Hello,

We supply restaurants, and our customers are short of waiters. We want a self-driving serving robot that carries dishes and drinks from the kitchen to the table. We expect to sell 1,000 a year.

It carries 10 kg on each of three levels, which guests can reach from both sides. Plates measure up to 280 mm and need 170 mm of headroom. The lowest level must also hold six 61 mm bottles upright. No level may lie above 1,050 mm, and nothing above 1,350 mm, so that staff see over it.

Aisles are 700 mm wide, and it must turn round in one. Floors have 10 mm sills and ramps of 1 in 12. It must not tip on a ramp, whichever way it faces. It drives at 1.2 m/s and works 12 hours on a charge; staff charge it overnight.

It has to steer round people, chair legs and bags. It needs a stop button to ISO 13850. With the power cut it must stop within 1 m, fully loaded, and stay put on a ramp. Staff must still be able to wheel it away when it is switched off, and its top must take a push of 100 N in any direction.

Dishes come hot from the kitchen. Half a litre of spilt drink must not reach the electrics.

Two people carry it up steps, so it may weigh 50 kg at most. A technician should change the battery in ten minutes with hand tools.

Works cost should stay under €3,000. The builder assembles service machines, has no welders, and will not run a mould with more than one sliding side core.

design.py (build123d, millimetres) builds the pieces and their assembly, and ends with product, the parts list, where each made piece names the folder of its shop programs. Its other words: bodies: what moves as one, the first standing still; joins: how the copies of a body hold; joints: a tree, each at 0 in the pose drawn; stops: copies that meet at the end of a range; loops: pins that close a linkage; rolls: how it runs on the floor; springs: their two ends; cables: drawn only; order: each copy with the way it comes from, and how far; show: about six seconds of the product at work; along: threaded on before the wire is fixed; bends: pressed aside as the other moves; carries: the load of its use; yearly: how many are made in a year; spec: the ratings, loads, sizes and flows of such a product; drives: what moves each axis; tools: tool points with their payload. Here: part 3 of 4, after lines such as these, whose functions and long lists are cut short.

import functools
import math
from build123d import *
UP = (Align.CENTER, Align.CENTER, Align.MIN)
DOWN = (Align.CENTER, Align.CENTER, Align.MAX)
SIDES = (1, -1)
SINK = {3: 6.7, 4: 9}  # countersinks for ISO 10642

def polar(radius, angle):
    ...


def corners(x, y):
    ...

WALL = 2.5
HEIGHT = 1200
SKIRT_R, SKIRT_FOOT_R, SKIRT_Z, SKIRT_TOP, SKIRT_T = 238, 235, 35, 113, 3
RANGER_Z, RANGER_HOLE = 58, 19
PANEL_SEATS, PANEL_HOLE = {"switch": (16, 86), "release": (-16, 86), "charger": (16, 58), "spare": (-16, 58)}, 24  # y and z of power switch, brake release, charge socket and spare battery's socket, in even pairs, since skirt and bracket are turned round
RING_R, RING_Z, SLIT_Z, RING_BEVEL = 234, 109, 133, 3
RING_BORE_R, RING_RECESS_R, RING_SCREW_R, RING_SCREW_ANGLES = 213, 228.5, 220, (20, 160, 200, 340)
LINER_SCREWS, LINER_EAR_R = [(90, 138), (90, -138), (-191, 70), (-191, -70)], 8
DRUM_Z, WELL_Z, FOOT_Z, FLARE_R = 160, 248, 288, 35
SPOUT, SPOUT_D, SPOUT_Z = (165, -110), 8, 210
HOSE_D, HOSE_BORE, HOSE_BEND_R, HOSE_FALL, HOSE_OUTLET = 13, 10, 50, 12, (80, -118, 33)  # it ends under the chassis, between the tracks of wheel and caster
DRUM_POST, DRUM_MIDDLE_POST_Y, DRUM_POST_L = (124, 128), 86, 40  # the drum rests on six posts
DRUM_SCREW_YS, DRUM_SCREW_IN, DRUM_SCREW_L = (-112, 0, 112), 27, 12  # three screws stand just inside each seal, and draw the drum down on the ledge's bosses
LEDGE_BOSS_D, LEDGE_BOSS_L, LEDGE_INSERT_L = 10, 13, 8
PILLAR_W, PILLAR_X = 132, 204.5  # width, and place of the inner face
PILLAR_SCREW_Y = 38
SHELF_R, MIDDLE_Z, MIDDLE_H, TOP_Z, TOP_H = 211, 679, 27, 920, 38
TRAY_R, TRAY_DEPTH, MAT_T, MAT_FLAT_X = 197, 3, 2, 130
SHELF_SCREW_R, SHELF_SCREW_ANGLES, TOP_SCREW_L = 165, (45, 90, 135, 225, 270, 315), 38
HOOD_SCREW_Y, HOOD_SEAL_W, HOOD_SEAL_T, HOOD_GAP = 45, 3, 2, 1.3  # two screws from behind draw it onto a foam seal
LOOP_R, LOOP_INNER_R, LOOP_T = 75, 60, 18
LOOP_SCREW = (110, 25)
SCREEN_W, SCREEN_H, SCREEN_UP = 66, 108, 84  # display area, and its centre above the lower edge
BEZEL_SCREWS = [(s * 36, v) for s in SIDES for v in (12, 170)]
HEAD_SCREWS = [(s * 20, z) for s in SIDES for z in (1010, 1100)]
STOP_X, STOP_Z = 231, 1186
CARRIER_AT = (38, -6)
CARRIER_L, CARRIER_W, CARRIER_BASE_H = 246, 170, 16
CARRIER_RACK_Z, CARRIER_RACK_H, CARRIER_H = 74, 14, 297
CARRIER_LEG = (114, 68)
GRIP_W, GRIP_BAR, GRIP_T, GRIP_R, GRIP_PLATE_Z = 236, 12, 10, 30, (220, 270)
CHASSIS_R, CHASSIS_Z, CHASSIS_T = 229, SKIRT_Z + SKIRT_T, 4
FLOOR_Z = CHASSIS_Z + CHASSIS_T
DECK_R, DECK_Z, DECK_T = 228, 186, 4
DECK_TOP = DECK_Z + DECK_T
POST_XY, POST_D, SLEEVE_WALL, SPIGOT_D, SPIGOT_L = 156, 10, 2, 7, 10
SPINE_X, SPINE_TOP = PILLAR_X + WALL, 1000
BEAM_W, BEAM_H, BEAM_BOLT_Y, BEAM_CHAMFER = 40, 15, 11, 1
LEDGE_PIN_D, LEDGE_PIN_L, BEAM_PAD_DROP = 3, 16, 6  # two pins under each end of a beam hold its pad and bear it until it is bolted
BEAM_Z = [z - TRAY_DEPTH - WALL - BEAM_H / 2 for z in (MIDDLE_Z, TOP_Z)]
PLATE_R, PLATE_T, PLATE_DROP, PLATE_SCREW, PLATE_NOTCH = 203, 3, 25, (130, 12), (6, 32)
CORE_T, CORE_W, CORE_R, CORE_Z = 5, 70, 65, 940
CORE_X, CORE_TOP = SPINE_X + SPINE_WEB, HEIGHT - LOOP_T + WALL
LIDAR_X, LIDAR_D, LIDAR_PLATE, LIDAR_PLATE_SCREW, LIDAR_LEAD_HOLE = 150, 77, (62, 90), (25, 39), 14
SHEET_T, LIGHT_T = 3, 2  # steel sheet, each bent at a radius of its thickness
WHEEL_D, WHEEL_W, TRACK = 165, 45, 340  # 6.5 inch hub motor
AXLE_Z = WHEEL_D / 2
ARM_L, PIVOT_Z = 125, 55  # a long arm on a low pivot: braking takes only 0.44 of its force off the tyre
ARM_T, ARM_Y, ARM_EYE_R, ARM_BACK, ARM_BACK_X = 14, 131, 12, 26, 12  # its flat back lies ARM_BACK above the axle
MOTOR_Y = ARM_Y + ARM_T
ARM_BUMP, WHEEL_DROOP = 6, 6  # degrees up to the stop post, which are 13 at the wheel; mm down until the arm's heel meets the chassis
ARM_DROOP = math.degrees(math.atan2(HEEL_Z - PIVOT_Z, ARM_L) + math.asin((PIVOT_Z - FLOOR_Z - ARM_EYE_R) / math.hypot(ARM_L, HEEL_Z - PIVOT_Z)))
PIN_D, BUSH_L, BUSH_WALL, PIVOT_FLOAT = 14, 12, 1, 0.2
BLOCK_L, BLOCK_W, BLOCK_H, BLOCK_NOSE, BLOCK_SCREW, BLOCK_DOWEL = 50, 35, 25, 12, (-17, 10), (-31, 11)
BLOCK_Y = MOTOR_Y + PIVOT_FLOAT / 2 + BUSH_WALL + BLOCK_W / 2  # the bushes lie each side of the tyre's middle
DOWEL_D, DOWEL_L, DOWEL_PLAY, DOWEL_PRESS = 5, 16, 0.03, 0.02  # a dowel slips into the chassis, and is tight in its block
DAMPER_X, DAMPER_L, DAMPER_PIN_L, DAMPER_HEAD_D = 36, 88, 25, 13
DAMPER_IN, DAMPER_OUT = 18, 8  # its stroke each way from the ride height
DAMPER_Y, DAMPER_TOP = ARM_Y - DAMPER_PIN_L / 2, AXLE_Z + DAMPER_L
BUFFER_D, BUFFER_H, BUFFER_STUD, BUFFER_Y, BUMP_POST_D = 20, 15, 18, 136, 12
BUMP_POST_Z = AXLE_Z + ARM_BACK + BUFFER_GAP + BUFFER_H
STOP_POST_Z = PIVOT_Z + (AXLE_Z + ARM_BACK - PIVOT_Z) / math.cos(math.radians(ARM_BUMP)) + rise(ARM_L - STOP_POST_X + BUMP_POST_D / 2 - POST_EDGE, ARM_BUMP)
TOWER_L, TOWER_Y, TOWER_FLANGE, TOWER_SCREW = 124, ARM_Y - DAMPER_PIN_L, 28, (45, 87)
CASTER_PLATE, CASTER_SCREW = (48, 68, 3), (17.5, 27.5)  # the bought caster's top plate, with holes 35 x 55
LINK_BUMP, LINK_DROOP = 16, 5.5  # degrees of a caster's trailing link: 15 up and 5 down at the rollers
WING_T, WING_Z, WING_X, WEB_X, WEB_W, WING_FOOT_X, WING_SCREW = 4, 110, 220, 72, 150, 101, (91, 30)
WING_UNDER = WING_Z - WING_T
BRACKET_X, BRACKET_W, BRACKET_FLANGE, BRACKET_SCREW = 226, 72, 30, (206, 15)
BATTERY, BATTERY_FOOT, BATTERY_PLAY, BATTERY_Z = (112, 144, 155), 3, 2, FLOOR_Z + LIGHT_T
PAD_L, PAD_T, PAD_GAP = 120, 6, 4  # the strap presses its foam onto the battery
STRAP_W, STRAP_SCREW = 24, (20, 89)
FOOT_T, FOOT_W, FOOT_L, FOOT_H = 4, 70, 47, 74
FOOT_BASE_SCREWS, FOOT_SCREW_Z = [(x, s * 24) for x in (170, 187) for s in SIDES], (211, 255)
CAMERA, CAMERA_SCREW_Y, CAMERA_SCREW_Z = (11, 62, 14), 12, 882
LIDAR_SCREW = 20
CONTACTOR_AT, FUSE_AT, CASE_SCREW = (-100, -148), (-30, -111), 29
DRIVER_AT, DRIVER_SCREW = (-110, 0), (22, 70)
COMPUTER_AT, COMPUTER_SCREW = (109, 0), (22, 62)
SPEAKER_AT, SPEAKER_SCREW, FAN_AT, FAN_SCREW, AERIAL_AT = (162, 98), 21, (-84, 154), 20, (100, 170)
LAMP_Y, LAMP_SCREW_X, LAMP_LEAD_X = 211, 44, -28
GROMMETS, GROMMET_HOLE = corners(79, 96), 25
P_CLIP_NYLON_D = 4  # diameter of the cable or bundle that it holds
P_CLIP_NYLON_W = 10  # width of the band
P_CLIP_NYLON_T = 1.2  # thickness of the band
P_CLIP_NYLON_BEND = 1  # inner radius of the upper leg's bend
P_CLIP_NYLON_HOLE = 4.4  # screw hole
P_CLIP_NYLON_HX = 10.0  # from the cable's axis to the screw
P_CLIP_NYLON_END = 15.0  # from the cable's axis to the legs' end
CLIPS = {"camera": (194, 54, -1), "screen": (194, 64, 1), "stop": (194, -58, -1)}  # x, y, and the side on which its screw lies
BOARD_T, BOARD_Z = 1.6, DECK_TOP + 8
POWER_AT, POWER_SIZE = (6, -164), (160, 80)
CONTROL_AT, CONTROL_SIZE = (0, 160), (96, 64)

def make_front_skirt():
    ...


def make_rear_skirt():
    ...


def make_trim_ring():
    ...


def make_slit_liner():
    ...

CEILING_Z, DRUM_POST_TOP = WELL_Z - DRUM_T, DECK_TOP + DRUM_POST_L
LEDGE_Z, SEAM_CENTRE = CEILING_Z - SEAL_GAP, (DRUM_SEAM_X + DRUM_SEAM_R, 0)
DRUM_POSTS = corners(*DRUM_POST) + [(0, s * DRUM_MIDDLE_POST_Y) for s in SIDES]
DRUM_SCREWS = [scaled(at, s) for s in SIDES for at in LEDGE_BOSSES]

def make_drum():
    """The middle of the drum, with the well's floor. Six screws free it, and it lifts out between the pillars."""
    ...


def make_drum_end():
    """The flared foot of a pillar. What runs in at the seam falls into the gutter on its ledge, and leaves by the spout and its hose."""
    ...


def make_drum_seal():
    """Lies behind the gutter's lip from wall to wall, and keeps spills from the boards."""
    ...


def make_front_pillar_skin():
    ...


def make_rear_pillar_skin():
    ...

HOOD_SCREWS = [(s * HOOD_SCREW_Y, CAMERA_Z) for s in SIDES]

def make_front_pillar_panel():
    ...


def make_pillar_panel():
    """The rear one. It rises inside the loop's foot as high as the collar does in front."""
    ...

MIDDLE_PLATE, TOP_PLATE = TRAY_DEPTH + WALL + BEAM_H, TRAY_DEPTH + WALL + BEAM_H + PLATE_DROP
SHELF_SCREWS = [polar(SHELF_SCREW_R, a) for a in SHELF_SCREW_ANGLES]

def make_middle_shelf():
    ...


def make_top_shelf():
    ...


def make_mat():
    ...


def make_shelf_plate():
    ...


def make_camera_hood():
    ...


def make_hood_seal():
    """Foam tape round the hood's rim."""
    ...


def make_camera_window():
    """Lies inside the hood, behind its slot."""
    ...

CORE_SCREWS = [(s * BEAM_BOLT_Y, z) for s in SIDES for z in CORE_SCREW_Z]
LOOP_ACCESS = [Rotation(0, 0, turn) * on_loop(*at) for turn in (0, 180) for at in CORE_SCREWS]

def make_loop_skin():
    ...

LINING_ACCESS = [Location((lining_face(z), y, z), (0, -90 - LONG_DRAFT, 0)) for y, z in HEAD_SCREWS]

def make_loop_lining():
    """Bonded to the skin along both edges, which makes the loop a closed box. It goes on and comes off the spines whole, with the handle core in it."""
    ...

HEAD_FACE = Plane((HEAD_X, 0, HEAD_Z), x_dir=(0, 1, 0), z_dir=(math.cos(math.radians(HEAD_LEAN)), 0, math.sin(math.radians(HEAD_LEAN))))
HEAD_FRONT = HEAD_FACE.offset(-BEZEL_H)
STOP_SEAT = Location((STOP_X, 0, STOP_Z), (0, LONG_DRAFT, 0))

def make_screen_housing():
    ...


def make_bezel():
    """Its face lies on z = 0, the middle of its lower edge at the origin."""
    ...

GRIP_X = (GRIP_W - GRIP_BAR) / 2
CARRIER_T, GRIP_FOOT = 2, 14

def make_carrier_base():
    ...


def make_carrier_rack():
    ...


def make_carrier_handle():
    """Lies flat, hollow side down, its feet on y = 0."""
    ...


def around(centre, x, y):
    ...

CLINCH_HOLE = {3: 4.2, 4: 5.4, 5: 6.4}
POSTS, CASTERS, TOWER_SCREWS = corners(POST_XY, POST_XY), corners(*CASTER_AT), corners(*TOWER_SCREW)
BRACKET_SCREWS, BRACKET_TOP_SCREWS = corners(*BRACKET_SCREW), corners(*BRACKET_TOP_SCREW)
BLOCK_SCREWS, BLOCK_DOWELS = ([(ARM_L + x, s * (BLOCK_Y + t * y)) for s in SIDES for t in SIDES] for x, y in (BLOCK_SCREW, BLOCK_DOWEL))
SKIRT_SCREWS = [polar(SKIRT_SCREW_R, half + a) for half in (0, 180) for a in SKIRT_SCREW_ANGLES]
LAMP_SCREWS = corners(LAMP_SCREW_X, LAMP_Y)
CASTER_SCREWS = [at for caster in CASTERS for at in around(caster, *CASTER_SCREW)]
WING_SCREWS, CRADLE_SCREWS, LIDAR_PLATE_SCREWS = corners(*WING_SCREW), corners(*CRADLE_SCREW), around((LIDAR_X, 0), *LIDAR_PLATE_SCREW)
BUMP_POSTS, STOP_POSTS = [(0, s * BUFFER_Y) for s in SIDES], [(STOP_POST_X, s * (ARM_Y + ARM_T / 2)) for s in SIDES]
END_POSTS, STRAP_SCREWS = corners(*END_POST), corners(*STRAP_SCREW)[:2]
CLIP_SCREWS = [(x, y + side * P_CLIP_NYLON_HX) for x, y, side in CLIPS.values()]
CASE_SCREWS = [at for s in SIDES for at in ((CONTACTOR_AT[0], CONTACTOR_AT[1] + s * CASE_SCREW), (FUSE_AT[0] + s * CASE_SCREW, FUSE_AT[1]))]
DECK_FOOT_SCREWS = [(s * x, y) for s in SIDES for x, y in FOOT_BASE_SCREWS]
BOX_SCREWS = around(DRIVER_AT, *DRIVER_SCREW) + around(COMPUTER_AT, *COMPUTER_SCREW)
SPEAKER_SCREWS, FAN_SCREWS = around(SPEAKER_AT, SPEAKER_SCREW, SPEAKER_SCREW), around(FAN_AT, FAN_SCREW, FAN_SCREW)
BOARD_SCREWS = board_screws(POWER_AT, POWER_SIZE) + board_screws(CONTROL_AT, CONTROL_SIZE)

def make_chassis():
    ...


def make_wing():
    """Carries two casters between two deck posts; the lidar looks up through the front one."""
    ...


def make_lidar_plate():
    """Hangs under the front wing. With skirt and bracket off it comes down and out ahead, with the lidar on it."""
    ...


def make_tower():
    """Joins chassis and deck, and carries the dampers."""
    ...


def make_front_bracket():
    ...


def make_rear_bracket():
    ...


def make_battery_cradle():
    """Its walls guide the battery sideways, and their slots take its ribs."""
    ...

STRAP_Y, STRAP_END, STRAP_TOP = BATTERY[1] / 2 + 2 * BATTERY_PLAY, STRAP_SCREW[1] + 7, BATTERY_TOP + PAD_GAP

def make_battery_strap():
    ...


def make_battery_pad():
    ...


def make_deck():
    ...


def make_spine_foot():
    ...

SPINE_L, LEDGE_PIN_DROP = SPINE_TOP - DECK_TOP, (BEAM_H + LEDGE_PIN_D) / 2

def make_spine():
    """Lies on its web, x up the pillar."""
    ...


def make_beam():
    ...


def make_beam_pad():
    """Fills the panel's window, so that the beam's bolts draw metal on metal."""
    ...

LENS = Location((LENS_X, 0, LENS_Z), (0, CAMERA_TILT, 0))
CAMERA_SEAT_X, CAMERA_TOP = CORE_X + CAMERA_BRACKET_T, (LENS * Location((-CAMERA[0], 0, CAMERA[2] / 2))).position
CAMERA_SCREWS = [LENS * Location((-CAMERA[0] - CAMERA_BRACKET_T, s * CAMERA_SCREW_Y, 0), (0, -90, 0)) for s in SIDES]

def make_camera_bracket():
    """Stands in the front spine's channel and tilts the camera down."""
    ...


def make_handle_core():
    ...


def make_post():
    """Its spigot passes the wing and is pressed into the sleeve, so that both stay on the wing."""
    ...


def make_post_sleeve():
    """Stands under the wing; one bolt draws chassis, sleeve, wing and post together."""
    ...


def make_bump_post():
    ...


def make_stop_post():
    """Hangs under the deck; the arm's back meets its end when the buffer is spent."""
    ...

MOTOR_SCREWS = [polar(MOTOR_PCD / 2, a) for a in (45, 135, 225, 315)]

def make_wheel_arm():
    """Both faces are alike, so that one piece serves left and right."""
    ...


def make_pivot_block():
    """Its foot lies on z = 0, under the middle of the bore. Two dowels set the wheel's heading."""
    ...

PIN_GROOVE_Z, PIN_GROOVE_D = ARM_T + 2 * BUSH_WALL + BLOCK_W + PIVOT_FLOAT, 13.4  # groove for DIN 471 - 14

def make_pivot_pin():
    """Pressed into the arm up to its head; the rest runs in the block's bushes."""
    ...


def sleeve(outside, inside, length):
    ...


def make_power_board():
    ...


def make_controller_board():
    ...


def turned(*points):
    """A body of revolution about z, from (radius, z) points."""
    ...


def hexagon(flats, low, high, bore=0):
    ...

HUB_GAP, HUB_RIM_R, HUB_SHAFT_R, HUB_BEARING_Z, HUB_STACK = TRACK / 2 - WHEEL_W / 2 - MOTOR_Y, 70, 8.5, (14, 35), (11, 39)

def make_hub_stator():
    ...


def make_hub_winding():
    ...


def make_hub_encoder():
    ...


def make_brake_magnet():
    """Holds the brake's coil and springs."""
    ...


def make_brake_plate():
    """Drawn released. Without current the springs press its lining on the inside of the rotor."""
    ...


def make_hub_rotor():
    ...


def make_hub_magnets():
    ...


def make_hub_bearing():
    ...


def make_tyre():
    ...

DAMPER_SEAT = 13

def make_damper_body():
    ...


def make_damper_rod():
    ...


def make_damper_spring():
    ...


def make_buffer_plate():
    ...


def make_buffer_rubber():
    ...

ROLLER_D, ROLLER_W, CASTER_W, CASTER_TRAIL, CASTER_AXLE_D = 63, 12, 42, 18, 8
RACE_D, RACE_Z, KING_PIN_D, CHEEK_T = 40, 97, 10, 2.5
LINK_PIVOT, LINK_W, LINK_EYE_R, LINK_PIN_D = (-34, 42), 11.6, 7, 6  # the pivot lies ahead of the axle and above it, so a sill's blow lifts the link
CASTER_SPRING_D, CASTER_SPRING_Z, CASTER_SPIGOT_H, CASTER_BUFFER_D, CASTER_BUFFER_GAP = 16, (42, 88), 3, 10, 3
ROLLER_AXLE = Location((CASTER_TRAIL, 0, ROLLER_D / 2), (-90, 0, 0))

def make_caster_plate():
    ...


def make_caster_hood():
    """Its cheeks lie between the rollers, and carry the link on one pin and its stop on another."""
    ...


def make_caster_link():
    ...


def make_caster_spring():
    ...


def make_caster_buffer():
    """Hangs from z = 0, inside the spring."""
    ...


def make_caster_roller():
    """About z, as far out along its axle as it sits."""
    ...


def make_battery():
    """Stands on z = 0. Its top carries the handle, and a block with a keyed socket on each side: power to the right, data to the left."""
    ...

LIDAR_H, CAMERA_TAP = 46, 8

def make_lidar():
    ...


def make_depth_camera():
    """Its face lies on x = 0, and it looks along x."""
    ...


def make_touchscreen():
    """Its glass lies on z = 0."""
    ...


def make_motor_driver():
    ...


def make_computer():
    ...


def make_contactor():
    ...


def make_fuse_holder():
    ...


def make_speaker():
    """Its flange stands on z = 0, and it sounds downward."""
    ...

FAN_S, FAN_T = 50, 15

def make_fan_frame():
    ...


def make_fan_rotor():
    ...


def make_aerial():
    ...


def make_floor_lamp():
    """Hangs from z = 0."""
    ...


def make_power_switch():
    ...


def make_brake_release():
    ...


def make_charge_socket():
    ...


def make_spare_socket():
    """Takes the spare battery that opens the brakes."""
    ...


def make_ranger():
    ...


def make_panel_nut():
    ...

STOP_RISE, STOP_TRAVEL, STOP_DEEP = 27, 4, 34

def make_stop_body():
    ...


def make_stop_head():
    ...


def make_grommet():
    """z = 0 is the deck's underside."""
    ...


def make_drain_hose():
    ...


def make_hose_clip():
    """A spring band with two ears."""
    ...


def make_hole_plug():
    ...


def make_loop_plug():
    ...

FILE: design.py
def make_p_clip_nylon_band():
    r, b = P_CLIP_NYLON_D / 2 + P_CLIP_NYLON_T / 2, P_CLIP_NYLON_BEND + P_CLIP_NYLON_T / 2  # to the middle of the band: the loop, the upper leg's bend
    zl, zu = r + P_CLIP_NYLON_T / 2, 1.5 * P_CLIP_NYLON_T + 0.2
    fall = math.asin((zl - zu - b) / (r + b))
    xb = (r + b) * math.cos(fall)
    deg = math.degrees(fall)
    with BuildPart() as band:
        with BuildLine(Plane.XZ) as path:
            Line((P_CLIP_NYLON_END, P_CLIP_NYLON_T / 2), (0, P_CLIP_NYLON_T / 2))
            CenterArc((0, zl), r, -90, -270 - deg)
            CenterArc((xb, zu + b), b, 180 - deg, 90 + deg)
            Line((xb, zu), (P_CLIP_NYLON_END, zu))
        with BuildSketch(Plane(origin=(P_CLIP_NYLON_END, 0, P_CLIP_NYLON_T / 2), x_dir=(0, 1, 0), z_dir=(-1, 0, 0))):
            Rectangle(P_CLIP_NYLON_W, P_CLIP_NYLON_T)
        sweep(path=path.line)
        with Locations((P_CLIP_NYLON_HX, 0)):
            Cylinder(P_CLIP_NYLON_HOLE / 2, 10, mode=Mode.SUBTRACT)
        fillet(band.edges().filter_by(Axis.Z).group_by(Axis.X)[-1], 0.4 * P_CLIP_NYLON_W)  # the legs' rounded ends
    return band.part


# ======== Standard parts

CAP_HEADS = {3: (5.5, 3, 2.5), 4: (7, 4, 3), 5: (8.5, 5, 4), 6: (10, 6, 5)}  # ISO 4762: diameter, height, key
BUTTON_HEADS = {3: (5.7, 1.65, 2), 4: (7.6, 2.2, 2.5), 5: (9.5, 2.75, 3)}  # ISO 7380
PAN_HEADS = {2.9: (5.5, 2.4), 3.5: (6.6, 2.9)}  # ISO 7049


def socket_screw(diameter, length, head, top, key):
    tip = 0.12 * diameter
    with BuildPart() as part:
        add(turned((0, -length), (diameter / 2 - tip, -length), (diameter / 2, tip - length), *head, (0, top)))
        add(hexagon(key, top - 0.6 * key, top), mode=Mode.SUBTRACT)
    return part.part


def cap_screw(diameter, length):
    wide, high, key = CAP_HEADS[diameter]
    return socket_screw(diameter, length, [(diameter / 2, 0), (wide / 2, 0), (wide / 2, 0.9 * high), (0.45 * wide, high)], high, key)


def button_screw(diameter, length):
    wide, high, key = BUTTON_HEADS[diameter]
    return socket_screw(diameter, length, [(diameter / 2, 0), (wide / 2, 0), (wide / 2, 0.15 * high), (0.42 * wide, 0.55 * high), (0.22 * wide, high)], high, key)


def sunk_screw(diameter, length):
    head = SINK[diameter] / 2
    return socket_screw(diameter, length, [(diameter / 2, diameter / 2 - head), (head, 0)], 0, BUTTON_HEADS[diameter][2])


def pan_screw(diameter, length):
    (wide, high), point = PAN_HEADS[diameter], 0.8
    with BuildPart() as part:
        add(turned((0, -length), (diameter / 2 * (1 - point), -length), (diameter / 2, point * diameter - length), (diameter / 2, 0),
                   (wide / 2, 0), (wide / 2, 0.55 * high), (wide / 3, high), (0, high)))
        with Locations([Location((0, 0, high), a) for a in (0, 90)]):
            Box(0.55 * wide, 0.12 * wide, high, mode=Mode.SUBTRACT)
    return part.part


def make_damper_screw():
    """ISO 7379, 8 x 25: the shoulder stands on z = 0."""
    top = DAMPER_PIN_L + 5.5
    return socket_screw(6, 11, [(3, -2.6), (2.3, -2.6), (2.3, 0), (4, 0), (4, DAMPER_PIN_L), (DAMPER_HEAD_D / 2, DAMPER_PIN_L), (DAMPER_HEAD_D / 2, top)], top, 4)


def make_lock_nut():
    with BuildPart() as part:
        add(hexagon(10, 0, 5.2, 6))
        add(sleeve(9.4, 6, 7))
    return part.part


def clinch_nut(thread):
    body = {4: 7.9, 5: 8.7}[thread] / 2
    return turned((thread / 2, -0.9), (CLINCH_HOLE[thread] / 2, -0.9), (CLINCH_HOLE[thread] / 2, 0), (body, 0), (body, 2), (thread / 2, 2))


def insert(thread, length):
    return turned((thread / 2, 0), (thread / 2 + 0.5, 0), (thread / 2 + 0.5, -length), (thread / 2, -length))


STUD_L, PILLAR_TAP = 8, 10


def hexagon_pillar(thread, flats, length):
    """It stands on z = 0, stud up."""
    with BuildPart() as part:
        add(hexagon(flats, 0, length))
        Cylinder(thread / 2, length + STUD_L, align=UP)
        Cylinder(thread / 2, PILLAR_TAP + 2, align=UP, mode=Mode.SUBTRACT)
    return part.part


def make_drum_post():
    return hexagon_pillar(4, 7, DRUM_POST_L)


def make_plate_spacer():
    return hexagon_pillar(5, 8, PLATE_DROP)


def make_pivot_bush():
    """The flange lies on z = 0."""
    bore, seat, tip = PIN_D / 2, PIN_D / 2 + BUSH_WALL, BUSH_WALL - BUSH_L
    return turned((bore, tip), (seat - 0.4, tip), (seat, tip + 0.8), (seat, 0), (seat + 3, 0), (seat + 3, BUSH_WALL), (bore, BUSH_WALL))


def make_pin_clip():
    inner = PIN_GROOVE_D / 2
    with BuildPart() as part:
        with BuildSketch():
            with Locations((0, 0.4)):
                Circle(inner + 1.8)
            with Locations([(s * 3.35, -inner - 1) for s in SIDES]):
                RectangleRounded(3.4, 4.4, 1)
                Circle(0.85, mode=Mode.SUBTRACT)
            Circle(inner, mode=Mode.SUBTRACT)
            Rectangle(3.3, 2 * inner, align=(Align.CENTER, Align.MAX), mode=Mode.SUBTRACT)
        extrude(amount=1)
    return part.part


def make_dowel():
    with BuildPart() as part:
        Cylinder(DOWEL_D / 2, DOWEL_L, align=UP)
        chamfer(part.edges().filter_by(GeomType.CIRCLE), 0.5)
    return part.part


def make_ledge_pin():
    """Slotted spring pin: it runs down from z = 0."""
    with BuildPart() as part:
        Cylinder(LEDGE_PIN_D / 2, LEDGE_PIN_L, align=DOWN)
        chamfer(part.edges().filter_by(GeomType.CIRCLE), 0.3)
        Cylinder(LEDGE_PIN_D / 2 - 0.6, LEDGE_PIN_L, align=DOWN, mode=Mode.SUBTRACT)
        with Locations((0, -LEDGE_PIN_D / 2)):
            Box(0.4, LEDGE_PIN_D, LEDGE_PIN_L, align=DOWN, mode=Mode.SUBTRACT)
    return part.part


def make_board_standoff():
    return sleeve(CLINCH_HOLE[3], 3, BOARD_Z - DECK_Z)


def make_clinch_nut():
    return clinch_nut(5)


def make_small_clinch_nut():
    return clinch_nut(4)


def make_loop_insert():
    return insert(3, 4)


def make_ledge_insert():
    return insert(4, LEDGE_INSERT_L)


def make_frame_screw():
    return button_screw(5, 12)


def make_post_bolt():
    return cap_screw(5, 80)


def make_beam_bolt():
    return cap_screw(5, 25)


def make_drive_screw():
    return cap_screw(6, 16)


def make_motor_screw():
    return cap_screw(6, 25)


def make_base_screw():
    return button_screw(4, 10)


def make_ledge_screw():
    return button_screw(4, 16)


def make_drum_screw():
    return sunk_screw(4, DRUM_SCREW_L)


def make_board_screw():
    return button_screw(3, 8)


def make_fan_screw():
    return button_screw(3, 20)


def make_loop_screw():
    return sunk_screw(3, 12)


def make_shelf_screw():
    return pan_screw(3.5, TOP_SCREW_L)


def make_hood_screw():
    return pan_screw(2.9, 16)


def make_long_cover_screw():
    return pan_screw(3.5, 16)


def make_cover_screw():
    return pan_screw(3.5, 13)


def make_small_cover_screw():
    return pan_screw(2.9, 9.5)


# ======== Where the copies stand

ABOVE, BELOW, AHEAD, BEHIND, LEFT, RIGHT = (0, 0, 1), (0, 0, -1), (1, 0, 0), (-1, 0, 0), (0, 1, 0), (0, -1, 0)
REAR = Rotation(0, 0, 180)
ENDS = (Location(), REAR)
OVER = Rotation(180, 0, 0)


def facing(way, points):
    """Places whose z looks along way: the side from which a screw is driven."""
    return [Plane(point, z_dir=way).location for point in points]


def on_top(z, points):
    return [Location((x, y, z)) for x, y in points]


def beneath(z, points):
    return [place * OVER for place in on_top(z, points)]


def both_ends(places):
    return [end * place for end in ENDS for place in places]


ARMS = [Plane((0, s * MOTOR_Y, AXLE_Z), x_dir=AHEAD, z_dir=(0, -s, 0)).location for s in SIDES]
HUBS = [arm * OVER for arm in ARMS]
ARM_PLATES = [Plane((0, y, AXLE_Z), x_dir=AHEAD, z_dir=RIGHT).location for y in (MOTOR_Y, -ARM_Y)]
PINS = [Plane((ARM_L, s * ARM_Y, PIVOT_Z), x_dir=(s, 0, 0), z_dir=(0, s, 0)).location for s in SIDES]
PIVOT_BUSHES = [Plane((ARM_L, s * (BLOCK_Y + t * BLOCK_W / 2), PIVOT_Z), z_dir=(0, s * t, 0)).location for s in SIDES for t in SIDES]
LEDGE_PINS = both_ends(facing(AHEAD, [(CORE_X, s * BEAM_BOLT_Y, z - LEDGE_PIN_DROP) for s in SIDES for z in BEAM_Z]))
DAMPERS = [(t * DAMPER_X, s * DAMPER_Y) for s in SIDES for t in SIDES]
SWIVELS = [place * REAR for place in on_top(0, CASTERS)]
FLAT_ON_PILLAR = Rotation(0, -90, 0)
PANEL = Location((SPINE_X, 0, 0)) * FLAT_ON_PILLAR
SPINE = Plane((SPINE_X, 0, DECK_TOP), x_dir=ABOVE, z_dir=AHEAD).location
RANGER = facing(AHEAD, [(BRACKET_X, 0, RANGER_Z)])[0]
SWITCH, RELEASE, SOCKET, SPARE = facing(BEHIND, [(-BRACKET_X, *at) for at in PANEL_SEATS.values()])
PANEL_NUTS = [seat * Location((0, 0, -wall)) * OVER for seat, wall in (*[(seat, LIGHT_T) for seat in (RANGER, SWITCH, RELEASE, SOCKET, SPARE)], (STOP_SEAT, WALL))]
SCREEN = HEAD_FACE.location * Location((0, SCREEN_UP, -WALL))
CARRIER = Location((*CARRIER_AT, WELL_Z))
PLATE_Z = (MIDDLE_Z - MIDDLE_PLATE - PLATE_T, TOP_Z - TOP_PLATE - PLATE_T)
CLIP_PLACES = [Location((x, y, DECK_TOP), (0, 0, 90 * side)) for x, y, side in CLIPS.values()]

# Fasteners, by the joint that they make. Screws and studs in metal threads go in with medium thread locker; where they pass or enter plastic, they have a dry nylon patch in its place.
FASTENERS = {
    "Frame screw": {
        "tower": beneath(CHASSIS_Z, TOWER_SCREWS), "wing": beneath(CHASSIS_Z, WING_SCREWS), "caster": beneath(WING_UNDER - CASTER_PLATE[2], CASTER_SCREWS),
        "deck": on_top(DECK_TOP, POSTS + TOWER_SCREWS),
        "bump": on_top(DECK_TOP, BUMP_POSTS + STOP_POSTS), "foot": on_top(DECK_TOP + FOOT_T, DECK_FOOT_SCREWS),
        "spine": both_ends(facing(BEHIND, [(SPINE_X - FOOT_T, s * BEAM_BOLT_Y, z) for s in SIDES for z in FOOT_SCREW_Z])),
        "core": both_ends(facing(AHEAD, [(CORE_X + CORE_T, *at) for at in CORE_SCREWS])),
        "middle plate": beneath(PLATE_Z[0], corners(*PLATE_SCREW)), "top plate": beneath(PLATE_Z[1], corners(*PLATE_SCREW))},
    "Post bolt": {"post": beneath(CHASSIS_Z, POSTS)},
    "Beam bolt": {"beam": both_ends(facing(AHEAD, [(CORE_X, s * BEAM_BOLT_Y, z) for s in SIDES for z in BEAM_Z]))},
    "Motor screw": {"motor": [arm * place for arm in ARMS for place in on_top(ARM_T, MOTOR_SCREWS)]},
    "Drive screw": {"block": beneath(CHASSIS_Z, BLOCK_SCREWS)},
    "Damper screw": {
        "upper": [Plane((t * DAMPER_X, s * TOWER_Y, DAMPER_TOP), z_dir=(0, s, 0)).location for s in SIDES for t in SIDES],
        "lower": [arm * Location((t * DAMPER_X, 0, ARM_T)) for arm in ARMS for t in SIDES]},

    "Base screw": {
        "bracket": beneath(CHASSIS_Z, BRACKET_SCREWS) + beneath(WING_UNDER - LIGHT_T, BRACKET_TOP_SCREWS), "lidar": beneath(WING_UNDER - SHEET_T, LIDAR_PLATE_SCREWS),
        "cradle": on_top(BATTERY_Z, CRADLE_SCREWS), "strap": on_top(DECK_TOP + LIGHT_T, STRAP_SCREWS), "skirt": beneath(SKIRT_Z, SKIRT_SCREWS),
        "deck": on_top(DECK_TOP + 3, CASE_SCREWS) + on_top(DECK_TOP + 2 * P_CLIP_NYLON_T + 0.2, CLIP_SCREWS)},
    "Ledge screw": {"ledge": on_top(LEDGE_Z, END_POSTS)},
    "Drum screw": {"drum": on_top(WELL_Z, DRUM_SCREWS)},
    "Board screw": {
        "lidar": beneath(WING_UNDER - SHEET_T, around((LIDAR_X, 0), LIDAR_SCREW, LIDAR_SCREW)), "lamp": beneath(CHASSIS_Z - 3, LAMP_SCREWS),
        "deck": on_top(DECK_TOP + 3, BOX_SCREWS) + on_top(DECK_TOP + 2, SPEAKER_SCREWS) + on_top(BOARD_Z + BOARD_T, BOARD_SCREWS),
        "camera": CAMERA_SCREWS, "camera bracket": facing(AHEAD, [(CAMERA_SEAT_X, s * CAMERA_SCREW_Y, CAMERA_SCREW_Z) for s in SIDES])},
    "Fan screw": {"fan": on_top(DECK_TOP + FAN_T, FAN_SCREWS)},
    "Loop screw": {"loop": beneath(HEIGHT - LOOP_T, corners(*LOOP_SCREW))},
    "Shelf screw": {"top": beneath(PLATE_Z[1], SHELF_SCREWS)},
    "Hood screw": {"hood": facing(BEHIND, [(PILLAR_X, *at) for at in HOOD_SCREWS])},
    "Long cover screw": {
        "skin": both_ends(facing(BEHIND, [(PILLAR_X, s * PILLAR_SCREW_Y, z) for s in SIDES for z in BEAM_Z])),
        "head": facing(BEHIND, [(CORE_X, y, z) for y, z in HEAD_SCREWS])},
    "Cover screw": {
        "liner": on_top(DECK_TOP, LINER_SCREWS), "middle": beneath(PLATE_Z[0], SHELF_SCREWS),
        "carrier": [CARRIER * place for place in beneath(CARRIER_BASE_H - CARRIER_T, [*corners(*CARRIER_LEG), (GRIP_X, 0), (-GRIP_X, 0)])]},
    "Small cover screw": {
        "ring": on_top(SLIT_Z, [polar(RING_SCREW_R, a) for a in RING_SCREW_ANGLES]), "bezel": [HEAD_FRONT.location * place for place in beneath(-WALL, BEZEL_SCREWS)]},
    "Clinch nut": {
        "tower foot": on_top(FLOOR_Z + SHEET_T, TOWER_SCREWS), "tower top": beneath(DECK_Z - SHEET_T, TOWER_SCREWS), "deck": beneath(DECK_Z, DECK_FOOT_SCREWS),
        "wing": on_top(FLOOR_Z + WING_T, WING_SCREWS)},
    "Small clinch nut": {"foot": on_top(FLOOR_Z + LIGHT_T, BRACKET_SCREWS)},
}


def places(piece):
    return [place for joint in FASTENERS[piece].values() for place in joint]


def used(piece, joint):
    """The names of a fastener's copies in one joint."""
    joints = [name for name, copies in FASTENERS[piece].items() for _ in copies]
    return [f"{piece}-{k}" for k, name in enumerate(joints, 1) if name == joint]


def copies(piece, last, first=1):
    return [f"{piece}-{k}" for k in range(first, last + 1)]


def many(make, spots):
    piece = make()
    return [(spot, piece) for spot in spots]


if __name__ == "__main__":
    assembly = Compound(children=[
        Location((0, 0, CHASSIS_Z)) * make_chassis(),  # Chassis-1
        *[at * part for at, part in many(make_wing, ENDS)],  # Wing
        *[at * part for at, part in many(make_tower, ENDS)],  # Tower
        Location() * make_front_bracket(),  # Front bracket-1
        REAR * make_rear_bracket(),  # Rear bracket-1
        *[at * part for at, part in many(make_post_sleeve, on_top(FLOOR_Z, POSTS))],  # Post sleeve
        *[at * part for at, part in many(make_post, on_top(WING_Z - SPIGOT_L, POSTS))],  # Post
        *[at * part for at, part in many(make_bump_post, on_top(BUMP_POST_Z, BUMP_POSTS))],  # Bump post
        *[at * part for at, part in many(make_stop_post, on_top(STOP_POST_Z, STOP_POSTS))],  # Stop post
        *[at * part for at, part in many(make_buffer_plate, on_top(BUMP_POST_Z, BUMP_POSTS))],  # Buffer plate
        *[at * part for at, part in many(make_buffer_rubber, on_top(BUMP_POST_Z, BUMP_POSTS))],  # Buffer rubber
        Location((0, 0, DECK_Z)) * make_deck(),  # Deck-1
        *[at * part for at, part in many(make_pivot_block, on_top(FLOOR_Z, [(ARM_L, s * BLOCK_Y) for s in SIDES]))],  # Pivot block
        *[at * part for at, part in many(make_dowel, on_top(CHASSIS_Z, BLOCK_DOWELS))],  # Dowel
        *[at * part for at, part in many(make_pivot_pin, PINS)],  # Pivot pin
        *[at * part for at, part in many(make_pin_clip, [pin * Location((0, 0, PIN_GROOVE_Z)) for pin in PINS])],  # Pin clip
        *[at * part for at, part in many(make_wheel_arm, ARM_PLATES)],  # Wheel arm
        *[at * part for at, part in many(make_pivot_bush, PIVOT_BUSHES)],  # Pivot bush
        *[at * part for at, part in many(make_hub_stator, HUBS)],  # Hub stator
        *[at * part for at, part in many(make_hub_winding, HUBS)],  # Hub winding
        *[at * part for at, part in many(make_hub_encoder, HUBS)],  # Hub encoder
        *[at * part for at, part in many(make_brake_magnet, HUBS)],  # Brake magnet
        *[at * part for at, part in many(make_brake_plate, HUBS)],  # Brake plate
        *[at * part for at, part in many(make_hub_bearing, [hub * Location((0, 0, z)) for hub in HUBS for z in HUB_BEARING_Z])],  # Hub bearing
        *[at * part for at, part in many(make_hub_rotor, HUBS)],  # Hub rotor
        *[at * part for at, part in many(make_hub_magnets, HUBS)],  # Hub magnets
        *[at * part for at, part in many(make_tyre, HUBS)],  # Tyre
        *[at * part for at, part in many(make_damper_body, on_top(DAMPER_TOP, DAMPERS))],  # Damper body
        *[at * part for at, part in many(make_damper_rod, on_top(DAMPER_TOP, DAMPERS))],  # Damper rod
        *[at * part for at, part in many(make_damper_spring, on_top(AXLE_Z + DAMPER_SEAT, DAMPERS))],  # Damper spring
        *[at * part for at, part in many(make_damper_screw, places("Damper screw"))],  # Damper screw
        *[at * part for at, part in many(make_lock_nut, [screw * Location((0, 0, -SHEET_T)) * OVER for screw in FASTENERS["Damper screw"]["upper"]])],  # Lock nut
        *[at * part for at, part in many(make_caster_plate, SWIVELS)],  # Caster plate
        *[at * part for at, part in many(make_caster_hood, SWIVELS)],  # Caster hood
        *[at * part for at, part in many(make_caster_link, SWIVELS)],  # Caster link
        *[at * part for at, part in many(make_caster_spring, [swivel * Location((CASTER_TRAIL, 0, CASTER_SPRING_Z[0])) for swivel in SWIVELS])],  # Caster spring
        *[at * part for at, part in many(make_caster_buffer, [swivel * Location((CASTER_TRAIL, 0, CASTER_SPRING_Z[1])) for swivel in SWIVELS])],  # Caster buffer
        *[at * part for at, part in many(make_caster_roller, [swivel * ROLLER_AXLE * side for swivel in SWIVELS for side in (Location(), OVER)])],  # Caster roller
        Location((STRAP_SCREW[0], 0, STRAP_TOP - PAD_T)) * make_battery_pad(),  # Battery pad-1
        Location() * make_battery_cradle(),  # Battery cradle-1
        Location((0, 0, BATTERY_Z)) * make_battery(),  # Battery-1
        Location((STRAP_SCREW[0], 0, 0)) * make_battery_strap(),  # Battery strap-1
        Location((LIDAR_X, 0, WING_UNDER - SHEET_T)) * make_lidar_plate(),  # Lidar plate-1
        Location((LIDAR_X, 0, WING_UNDER)) * make_lidar(),  # Lidar-1
        Location((*CONTACTOR_AT, DECK_TOP), (0, 0, 90)) * make_contactor(),  # Contactor-1
        Location((*FUSE_AT, DECK_TOP)) * make_fuse_holder(),  # Fuse holder-1
        RANGER * make_ranger(),  # Ranger-1
        SWITCH * make_power_switch(),  # Power switch-1
        RELEASE * make_brake_release(),  # Brake release-1
        SOCKET * make_charge_socket(),  # Charge socket-1
        SPARE * make_spare_socket(),  # Spare socket-1
        *[at * part for at, part in many(make_panel_nut, PANEL_NUTS)],  # Panel nut
        *[at * part for at, part in many(make_floor_lamp, on_top(CHASSIS_Z, [(0, s * LAMP_Y) for s in SIDES]))],  # Floor lamp
        *[at * part for at, part in many(make_grommet, on_top(DECK_Z, GROMMETS))],  # Grommet
        *[at * part for at, part in many(make_p_clip_nylon_band, CLIP_PLACES)],  # Cable clip
        *[at * part for at, part in many(make_board_standoff, on_top(DECK_Z, BOARD_SCREWS))],  # Board standoff
        Location((*POWER_AT, BOARD_Z)) * make_power_board(),  # Power board-1
        Location((*CONTROL_AT, BOARD_Z)) * make_controller_board(),  # Controller board-1
        Location((*DRIVER_AT, DECK_TOP)) * make_motor_driver(),  # Motor driver-1
        Location((*COMPUTER_AT, DECK_TOP)) * make_computer(),  # Computer-1
        Location((*SPEAKER_AT, DECK_TOP)) * make_speaker(),  # Speaker-1
        Location((*FAN_AT, DECK_TOP)) * make_fan_frame(),  # Fan frame-1
        Location((*FAN_AT, DECK_TOP)) * make_fan_rotor(),  # Fan rotor-1
        Location((*AERIAL_AT, DECK_TOP)) * make_aerial(),  # Aerial-1
        *[at * part for at, part in many(make_spine_foot, ENDS)],  # Spine foot
        *[at * part for at, part in many(make_spine, both_ends([SPINE]))],  # Spine
        *[at * part for at, part in many(make_beam, [Location((0, 0, z)) for z in BEAM_Z])],  # Beam
        *[at * part for at, part in many(make_beam_pad, both_ends([Location((SPINE_X, 0, z)) * FLAT_ON_PILLAR for z in BEAM_Z]))],  # Beam pad
        *[at * part for at, part in many(make_ledge_pin, LEDGE_PINS)],  # Ledge pin
        Location() * make_handle_core(),  # Handle core-1
        Location() * make_camera_bracket(),  # Camera bracket-1
        LENS * make_depth_camera(),  # Depth camera-1
        Location() * make_front_skirt(),  # Front skirt-1
        REAR * make_rear_skirt(),  # Rear skirt-1
        Location() * make_trim_ring(),  # Trim ring-1
        Location() * make_slit_liner(),  # Slit liner-1
        Location() * make_drum(),  # Drum-1
        *[at * part for at, part in many(make_drum_end, ENDS)],  # Drum end
        *[at * part for at, part in many(make_drum_seal, both_ends([Location((0, 0, LEDGE_Z))]))],  # Drum seal
        *[at * part for at, part in many(make_ledge_insert, on_top(CEILING_Z, DRUM_SCREWS))],  # Ledge insert
        *[at * part for at, part in many(make_drain_hose, ENDS)],  # Drain hose
        *[at * part for at, part in many(make_hose_clip, both_ends(on_top(SPOUT_Z + 3, [SPOUT])))],  # Hose clip
        *[at * part for at, part in many(make_drum_post, beneath(DRUM_POST_TOP, DRUM_POSTS + END_POSTS))],  # Drum post
        PANEL * make_front_pillar_panel(),  # Front pillar panel-1
        REAR * PANEL * make_pillar_panel(),  # Pillar panel-1
        Location() * make_front_pillar_skin(),  # Front pillar skin-1
        REAR * make_rear_pillar_skin(),  # Rear pillar skin-1
        Location((0, 0, MIDDLE_Z)) * make_middle_shelf(),  # Middle shelf-1
        Location((0, 0, TOP_Z)) * make_top_shelf(),  # Top shelf-1
        Location((0, 0, MIDDLE_Z - TRAY_DEPTH)) * make_mat(),  # Middle mat-1
        Location((0, 0, TOP_Z - TRAY_DEPTH)) * make_mat(),  # Top mat-1
        *[at * part for at, part in many(make_shelf_plate, [Location((0, 0, z)) for z in PLATE_Z])],  # Shelf plate
        *[at * part for at, part in many(make_plate_spacer, on_top(PLATE_Z[1] + PLATE_T, corners(*PLATE_SCREW)))],  # Plate spacer
        Location() * make_camera_hood(),  # Camera hood-1
        Location() * make_camera_window(),  # Camera window-1
        Location() * make_hood_seal(),  # Hood seal-1
        Location() * make_loop_lining(),  # Loop lining-1
        *[at * part for at, part in many(make_hole_plug, LINING_ACCESS)],  # Hole plug
        Location() * make_loop_skin(),  # Loop skin-1
        *[at * part for at, part in many(make_loop_plug, LOOP_ACCESS[len(CORE_SCREWS):])],  # Loop plug
        *[at * part for at, part in many(make_loop_insert, beneath(CORE_TOP + CORE_T, corners(*LOOP_SCREW)))],  # Loop insert
        Location() * make_screen_housing(),  # Screen housing-1
        HEAD_FACE.location * make_bezel(),  # Bezel-1
        SCREEN * make_touchscreen(),  # Touchscreen-1
        STOP_SEAT * make_stop_body(),  # Stop body-1
        STOP_SEAT * make_stop_head(),  # Stop head-1
        CARRIER * make_carrier_base(),  # Carrier base-1
        CARRIER * Location((0, 0, CARRIER_RACK_Z)) * make_carrier_rack(),  # Carrier rack-1
        CARRIER * Location((0, GRIP_T / 2, CARRIER_BASE_H), (90, 0, 0)) * make_carrier_handle(),  # Carrier handle-1
        *[at * part for at, part in many(make_frame_screw, places("Frame screw"))],  # Frame screw
        *[at * part for at, part in many(make_post_bolt, places("Post bolt"))],  # Post bolt
        *[at * part for at, part in many(make_beam_bolt, places("Beam bolt"))],  # Beam bolt
        *[at * part for at, part in many(make_motor_screw, places("Motor screw"))],  # Motor screw
        *[at * part for at, part in many(make_drive_screw, places("Drive screw"))],  # Drive screw
        *[at * part for at, part in many(make_base_screw, places("Base screw"))],  # Base screw
        *[at * part for at, part in many(make_ledge_screw, places("Ledge screw"))],  # Ledge screw
        *[at * part for at, part in many(make_drum_screw, places("Drum screw"))],  # Drum screw
        *[at * part for at, part in many(make_board_screw, places("Board screw"))],  # Board screw
        *[at * part for at, part in many(make_fan_screw, places("Fan screw"))],  # Fan screw
        *[at * part for at, part in many(make_loop_screw, places("Loop screw"))],  # Loop screw
        *[at * part for at, part in many(make_shelf_screw, places("Shelf screw"))],  # Shelf screw
        *[at * part for at, part in many(make_hood_screw, places("Hood screw"))],  # Hood screw
        *[at * part for at, part in many(make_long_cover_screw, places("Long cover screw"))],  # Long cover screw
        *[at * part for at, part in many(make_cover_screw, places("Cover screw"))],  # Cover screw
        *[at * part for at, part in many(make_small_cover_screw, places("Small cover screw"))],  # Small cover screw
        *[at * part for at, part in many(make_clinch_nut, places("Clinch nut"))],  # Clinch nut
        *[at * part for at, part in many(make_small_clinch_nut, places("Small clinch nut"))],  # Small clinch nut
    ])


# ======== The product

WHITE, GREY, BLACK, COATED, ZINC = "#e6e2da plastic", "#6b6862 paint", "black plastic", "dark grey paint", "zinc steel"
STEEL, SHEET_ALU, BAR_ALU, BAR_STEEL, STAINLESS = "mild steel S235", "aluminium 5052-H32", "aluminium 6061-T6", "free-cutting steel 11SMnPb30", "stainless steel 303"
HUB_MOTOR = "brushless hub motor 6.5 inch, 24 V, 5 N m, 180 rpm, with encoder, solid tyre and spring-applied brake 3.5 N m, 24 V 6 W"
DAMPER = f"coil-over damper, {DAMPER_L + DAMPER_OUT} eye to eye, {DAMPER_IN + DAMPER_OUT} stroke, spring 5 N/mm with 42 N at {DAMPER_L}"
CASTER = (f"sprung twin-roller swivel caster {ROLLER_D} with polyurethane tread, top plate, {WING_UNDER} high, 60 kg; trailing link with friction damping, "
          f"20 travel, spring 8 N/mm with 46 N at that height, buffer of 95 Shore A, 70 N/mm after {CASTER_BUFFER_GAP} more")
BUFFER = f"conical rubber buffer {BUFFER_D} x {BUFFER_H} with one stud M6 x {BUFFER_STUD}, 40 N/mm"
FAN = "axial fan 50 x 50 x 15, 5 V 1 W, 21 m3/h"
STOP_BUTTON = "latching emergency stop switch M16 with 30 mm mushroom, twist to release, 2 NC, 3 A, sealed to the panel IP65"


def thread(male, diameter, pitch, start, end):
    return {"male": male, "d": diameter, "pitch": pitch, "from": start, "to": end}


def tapped(diameter, pitch, points, low, high):
    return [thread(False, diameter, pitch, (x, y, low), (x, y, high)) for x, y in points]


def made(name, material, finish, **more):
    return {name: {"folder": name.lower().replace(" ", "_"), "material": material, "finish": finish, **more}}


def bought(name, what, material, finish, grams, **more):
    return {name: {"bought": what, "material": material, "finish": finish, "grams": grams, **more}}


def pillar_threads(diameter, pitch, length):
    return [thread(True, diameter, pitch, (0, 0, length + 1), (0, 0, length + STUD_L)), *tapped(diameter, pitch, [(0, 0)], 0, PILLAR_TAP)]


PANEL_THREAD = [thread(True, 16, 1, (0, 0, -0.5), (0, 0, -9.5))]
PIECES = {
    **made("Chassis", STEEL, COATED), **made("Wing", STEEL, COATED), **made("Tower", STEEL, ZINC), **made("Battery cradle", STEEL, ZINC), **made("Lidar plate", STEEL, ZINC),
    **made("Front bracket", STEEL, ZINC), **made("Rear bracket", STEEL, ZINC), **made("Battery strap", STEEL, ZINC), **made("Spine foot", STEEL, ZINC),
    **made("Post", BAR_STEEL, ZINC), **made("Post sleeve", STEEL, ZINC), **made("Bump post", BAR_STEEL, ZINC), **made("Stop post", BAR_STEEL, ZINC), **made("Deck", STEEL, ZINC),
    **made("Pivot block", BAR_ALU, "aluminium"), **made("Pivot pin", STAINLESS, "stainless steel"), **made("Wheel arm", BAR_ALU, "aluminium"),
    **made("Battery pad", "foam", "black rubber"), **made("Drum seal", "foam", "black rubber"),
    **made("Power board", "FR4", "green plastic"), **made("Controller board", "FR4", "green plastic"),
    **made("Spine", "aluminium 6063-T6", "aluminium"), **made("Beam", BAR_ALU, "aluminium"), **made("Beam pad", SHEET_ALU, "aluminium"),
    **made("Handle core", SHEET_ALU, "aluminium"), **made("Camera bracket", SHEET_ALU, "aluminium"), **made("Shelf plate", SHEET_ALU, "#e6e2da paint"),
    **made("Front skirt", "ABS", GREY), **made("Rear skirt", "ABS", GREY), **made("Trim ring", "ABS", GREY), **made("Slit liner", "ABS", BLACK),
    **made("Drum", "PC-ABS", WHITE), **made("Drum end", "ABS", WHITE),  # what carries hot dishes is PC-ABS
    **made("Front pillar panel", "ABS", WHITE), **made("Pillar panel", "ABS", WHITE), **made("Front pillar skin", "ABS", WHITE), **made("Rear pillar skin", "ABS", WHITE),
    **made("Middle shelf", "PC-ABS", WHITE), **made("Top shelf", "PC-ABS", WHITE), **made("Camera hood", "ABS", WHITE), **made("Camera window", "acrylic", "#15171a plastic"),
    **made("Loop lining", "ABS", WHITE), **made("Loop skin", "ABS", WHITE), **made("Screen housing", "ABS", WHITE), **made("Bezel", "ABS", WHITE),
    **made("Middle mat", "silicone", "#c8922c plastic", folder="mat"), **made("Top mat", "silicone", "#e2b68e plastic", folder="mat"),
    **made("Carrier base", "PP", BLACK), **made("Carrier rack", "PP", BLACK), **made("Carrier handle", "PP", BLACK),
    **bought("Hub stator", HUB_MOTOR, "steel", ZINC, 380, threads=tapped(6, 1, MOTOR_SCREWS, 0, 12)),
    **bought("Hub winding", HUB_MOTOR, "copper", "copper", 700), **bought("Hub encoder", HUB_MOTOR, "FR4", "green plastic", 10),
    **bought("Hub bearing", HUB_MOTOR, "steel", "steel", 39), **bought("Hub rotor", HUB_MOTOR, "aluminium", "black paint", 500),
    **bought("Brake magnet", HUB_MOTOR, "steel", ZINC, 320), **bought("Brake plate", HUB_MOTOR, "steel", "blackened steel", 110),
    **bought("Hub magnets", HUB_MOTOR, "steel", "nickel", 210), **bought("Tyre", HUB_MOTOR, "rubber", "black rubber", 320),
    **bought("Damper body", DAMPER, "aluminium", "black paint", 30), **bought("Damper rod", DAMPER, "steel", "chrome", 25), **bought("Damper spring", DAMPER, "spring steel", "#c0281e paint", 18),
    **bought("Damper screw", "shoulder screw 8 x 25, M6, ISO 7379, 12.9", "alloy steel 12.9", "blackened steel", 17, threads=[thread(True, 6, 1, (0, 0, -2.6), (0, 0, -11))]),
    **bought("Buffer plate", BUFFER, "steel", ZINC, 8.6, threads=[thread(True, 6, 1, (0, 0, 0), (0, 0, BUFFER_STUD))]), **bought("Buffer rubber", BUFFER, "rubber", "black rubber", 3),
    **bought("Pivot bush", "flanged plain bush 14 x 16 x 12, flange 22, plastic", "filled pa6 with solid lubricant", "dark grey plastic", 1.08),
    **bought("Pin clip", "shaft circlip DIN 471 14 x 1, groove 13.4 x 1.1", "spring steel", "blackened steel", 0.65),
    **bought("Ledge pin", "slotted spring pin ISO 8752 3 x 16, heavy duty, 6.32 kN", "spring steel", "blackened steel", 0.53, flexible=True),
    **bought("Hole plug", "hole plug 8 mm, flat head 11, panel 2.5, white", "pa66", WHITE, 0.2), **bought("Loop plug", "hole plug 12 mm, flat head 15.5, panel 2.5, white", "pa66", WHITE, 0.4),
    **bought("Hood seal", f"self-adhesive closed-cell foam tape {HOOD_SEAL_W} x {HOOD_SEAL_T}, white, cut to length", "foam", "#e6e2da rubber", 0.3),
    **bought("Caster plate", CASTER, "steel", ZINC, 125), **bought("Caster hood", CASTER, "steel", ZINC, 130), **bought("Caster link", CASTER, "aluminium", "aluminium", 50),
    **bought("Caster spring", CASTER, "spring steel", "blackened steel", 10), **bought("Caster buffer", CASTER, "TPU", "#c8922c rubber", 4),
    **bought("Caster roller", CASTER, "pa6", "grey plastic", 33),
    **bought("Battery", "LiFePO4 battery 25.6 V 22 Ah, 40 A, with handle, protection board, thermistor and charge gauge on CAN", "ABS", "#27486e plastic", 5300),
    **bought("Lidar", "2D lidar sensor 5 V 2 W, 25 m", "PC", BLACK, 190, threads=tapped(3, 0.5, corners(LIDAR_SCREW, LIDAR_SCREW), 0, 7)),
    **bought("Depth camera", "USB depth camera module 5 V 2.5 W, 87 x 58 degrees", "aluminium", BLACK, 20,
             threads=[thread(False, 3, 0.5, (-CAMERA[0], s * CAMERA_SCREW_Y, 0), (CAMERA_TAP - CAMERA[0], s * CAMERA_SCREW_Y, 0)) for s in SIDES]),
    **bought("Ranger", "ultrasonic range sensor M16, 5 V 0.1 W", "PBT", BLACK, 20, threads=PANEL_THREAD),
    **bought("Contactor", "DC contactor 40 A, coil 24 V 2 W", "PBT", BLACK, 90), **bought("Fuse holder", "fuse holder with 30 A 58 V fuse", "PA6", BLACK, 35),
    **bought("Power switch", "latching power switch M16, 5 A 36 V", "stainless steel", "stainless steel", 18, threads=PANEL_THREAD),
    **bought("Brake release", "latching push switch M16, 1 NO and 1 NC, 3 A 36 V, yellow", "aluminium", "yellow paint", 14, threads=PANEL_THREAD),
    **bought("Charge socket", "keyed charging socket M16, 3 shrouded female contacts, 10 A", "zinc", "nickel", 14, threads=PANEL_THREAD),
    **bought("Spare socket", "keyed socket M16, 2 shrouded female contacts, 3 A, which the charger's plug does not fit", "zinc", "nickel", 14, threads=PANEL_THREAD),
    **bought("Panel nut", "thin panel nut M16x1, hexagon 19, 2.5 thick, brass", "brass", "nickel", 2.6, threads=tapped(16, 1, [(0, 0)], 0, 2.5)),
    **bought("Floor lamp", "blue LED lamp bar 5 V 1 W", "PC", "#3a9cff plastic", 6),
    **bought("Grommet", "rubber grommet 25 x 21 for a 4 mm plate", "rubber", "black rubber", 2), **bought("Cable clip", "nylon P-clip 4 mm, 10 wide, M4, black", "pa6", BLACK, 0.55, flexible=True),
    **bought("Motor driver", "dual servo driver 24 V, 2 x 15 A peak, CAN", "aluminium", "black paint", 430),
    **bought("Computer", "navigation computer 12 V 15 W with Wi-Fi", "aluminium", "aluminium", 520),
    **bought("Speaker", "square-flange loudspeaker 52 mm, 4 ohm 5 W", "steel", "blackened steel", 95),
    **bought("Fan frame", FAN, "PBT", BLACK, 18.6), **bought("Fan rotor", FAN, "PBT", "dark grey plastic", 12.8),
    **bought("Aerial", "self-adhesive Wi-Fi puck aerial", "ABS", BLACK, 25),
    **bought("Touchscreen", "5 inch touch display 5 V 2 W", "glass", "#2c3a48 plastic", 110),
    **bought("Stop body", STOP_BUTTON, "pa6", BLACK, 10, threads=PANEL_THREAD), **bought("Stop head", STOP_BUTTON, "pa6", "red plastic", 6),
    **bought("Drum post", "brass hexagon pillar M4, 40 long, stud 8 and tapped end", "brass", "brass", 14.4, threads=pillar_threads(4, 0.7, DRUM_POST_L)),
    **bought("Plate spacer", "brass hexagon pillar M5, 25 long, stud 8 and tapped end", "brass", "brass", 11, threads=pillar_threads(5, 0.8, PLATE_DROP)),
    **bought("Drain hose", f"silicone hose {HOSE_BORE} x {HOSE_D}, black, cut to length", "silicone", "black rubber", 16, tube=HOSE_D),
    **bought("Hose clip", f"spring band hose clip {HOSE_D} mm, 6 wide", "spring steel", ZINC, 1.6, flexible=True),
    **bought("Drum screw", f"countersunk socket sealing screw M4 x {DRUM_SCREW_L} with an O-ring under its white head", "stainless steel 304", "#e6e2da paint", 1.6,
             threads=[thread(True, 4, 0.7, (0, 0, -3), (0, 0, -DRUM_SCREW_L))]),
    **{name: {"bought": size} for name, size in {
        "Frame screw": "ISO7380 M5x12", "Post bolt": "ISO4762 M5x80", "Beam bolt": "ISO4762 M5x25", "Motor screw": "ISO4762 M6x25", "Drive screw": "ISO4762 M6x16",
        "Base screw": "ISO7380 M4x10", "Ledge screw": "ISO7380 M4x16", "Board screw": "ISO7380 M3x8", "Fan screw": "ISO7380 M3x20", "Loop screw": "ISO10642 M3x12",
        "Shelf screw": f"TAPPING 3.5x{TOP_SCREW_L}", "Hood screw": "TAPPING 2.9x16",
        "Long cover screw": "TAPPING 3.5x16", "Cover screw": "TAPPING 3.5x13", "Small cover screw": "TAPPING 2.9x9.5", "Clinch nut": "CLINCH M5", "Small clinch nut": "CLINCH M4",
        "Board standoff": "STANDOFF M3x12", "Loop insert": "INSERT M3x4", "Ledge insert": "INSERT M4x8", "Lock nut": "ISO7040 M6", "Dowel": "ISO2338 5x16"}.items()},
}

# ---- What moves
BODIES, JOINTS, STOPS, LOOPS, SPRINGS, WHEELS = {"frame": ["Chassis-1"]}, [], [], [], [], []


def joint(name, kind, on, parts, at, axis, **more):
    BODIES[name] = parts
    JOINTS.append({"name": name, "type": kind, "on": on, "moves": name, "at": at, "axis": axis, **more})


def stator_parts(n):
    return [f"Hub stator-{n}", f"Hub winding-{n}", f"Hub encoder-{n}", f"Brake magnet-{n}", f"Brake plate-{n}", *copies("Hub bearing", 2 * n, 2 * n - 1)]


def rotor_parts(n):
    return [f"Hub rotor-{n}", f"Hub magnets-{n}", f"Tyre-{n}"]


def half(names, n):
    """The first or the second half: left and right, or front and rear."""
    return names[:len(names) // 2] if n == 1 else names[len(names) // 2:]


SIDE_NAMES = {1: "left", 2: "right"}

for n, s in enumerate(SIDES, 1):
    arm, wheel, lower = f"{SIDE_NAMES[n]} arm", f"{SIDE_NAMES[n]} wheel", half(used("Damper screw", "lower"), n)
    joint(arm, "hinge", "frame", [f"Wheel arm-{n}", f"Pivot pin-{n}", f"Pin clip-{n}", *stator_parts(n), *half(used("Motor screw", "motor"), n), *lower],
          (ARM_L, s * BLOCK_Y, PIVOT_Z), LEFT, range=[-ARM_DROOP, ARM_BUMP], holds_by="load")  # the floor bears it against its springs
    STOPS += [{"joint": arm, "at": -ARM_DROOP, "between": [f"Wheel arm-{n}", "Chassis-1"]}, {"joint": arm, "at": ARM_BUMP, "between": [f"Wheel arm-{n}", f"Stop post-{n}"]}]
    joint(wheel, "hinge", arm, rotor_parts(n), (0, s * TRACK / 2, AXLE_Z), LEFT)
    WHEELS.append([wheel, f"Tyre-{n}"])

for n, (x, y) in enumerate(DAMPERS, 1):
    side = "left" if y > 0 else "right"
    name = f"{side} {'front' if x > 0 else 'rear'} damper"
    joint(name, "hinge", "frame", [f"Damper body-{n}", f"Damper spring-{n}"], (x, y, DAMPER_TOP), LEFT)
    joint(f"{name} rod", "slide", name, [f"Damper rod-{n}"], (x, y, AXLE_Z), ABOVE)
    LOOPS.append({"between": [f"{name} rod", f"{side} arm"], "at": (x, y, AXLE_Z), "axis": LEFT})
    SPRINGS.append({"copy": f"Damper spring-{n}", "from": [name, (x, y, DAMPER_TOP - DAMPER_SEAT)], "to": [f"{name} rod", (x, y, AXLE_Z + DAMPER_SEAT)]})

CASTER_NAMES = [f"{'front' if x > 0 else 'rear'} {'left' if y > 0 else 'right'}" for x, y in CASTERS]
for n, (name, (x, y)) in enumerate(zip(CASTER_NAMES, CASTERS), 1):
    swivel, link = f"{name} swivel", f"{name} link"
    joint(swivel, "hinge", "frame", [f"Caster hood-{n}", f"Caster spring-{n}", f"Caster buffer-{n}"], (x, y, RACE_Z), ABOVE)
    joint(link, "hinge", swivel, [f"Caster link-{n}"], (x - LINK_PIVOT[0], y, LINK_PIVOT[1]), LEFT, range=[-LINK_DROOP, LINK_BUMP], holds_by="load")
    STOPS += [{"joint": link, "at": at, "between": [f"Caster link-{n}", f"Caster hood-{n}"]} for at in (-LINK_DROOP, LINK_BUMP)]
    SPRINGS.append({"copy": f"Caster spring-{n}", "from": [link, (x - CASTER_TRAIL, y, CASTER_SPRING_Z[0])], "to": [swivel, (x - CASTER_TRAIL, y, CASTER_SPRING_Z[1])]})
    for k, roller in enumerate(copies("Caster roller", 2 * n, 2 * n - 1), 1):
        joint(f"{name} roller {k}", "hinge", link, [roller], (x - CASTER_TRAIL, y, ROLLER_D / 2), LEFT)
        WHEELS.append([f"{name} roller {k}", roller])

joint("fan", "hinge", "frame", ["Fan rotor-1"], (*FAN_AT, DECK_TOP), ABOVE)
joint("stop button", "slide", "frame", ["Stop head-1"], (STOP_X, 0, STOP_Z), tuple(-Plane(STOP_SEAT).z_dir), range=[0, STOP_TRAVEL], holds_by=["Stop head-1", "Stop body-1"])
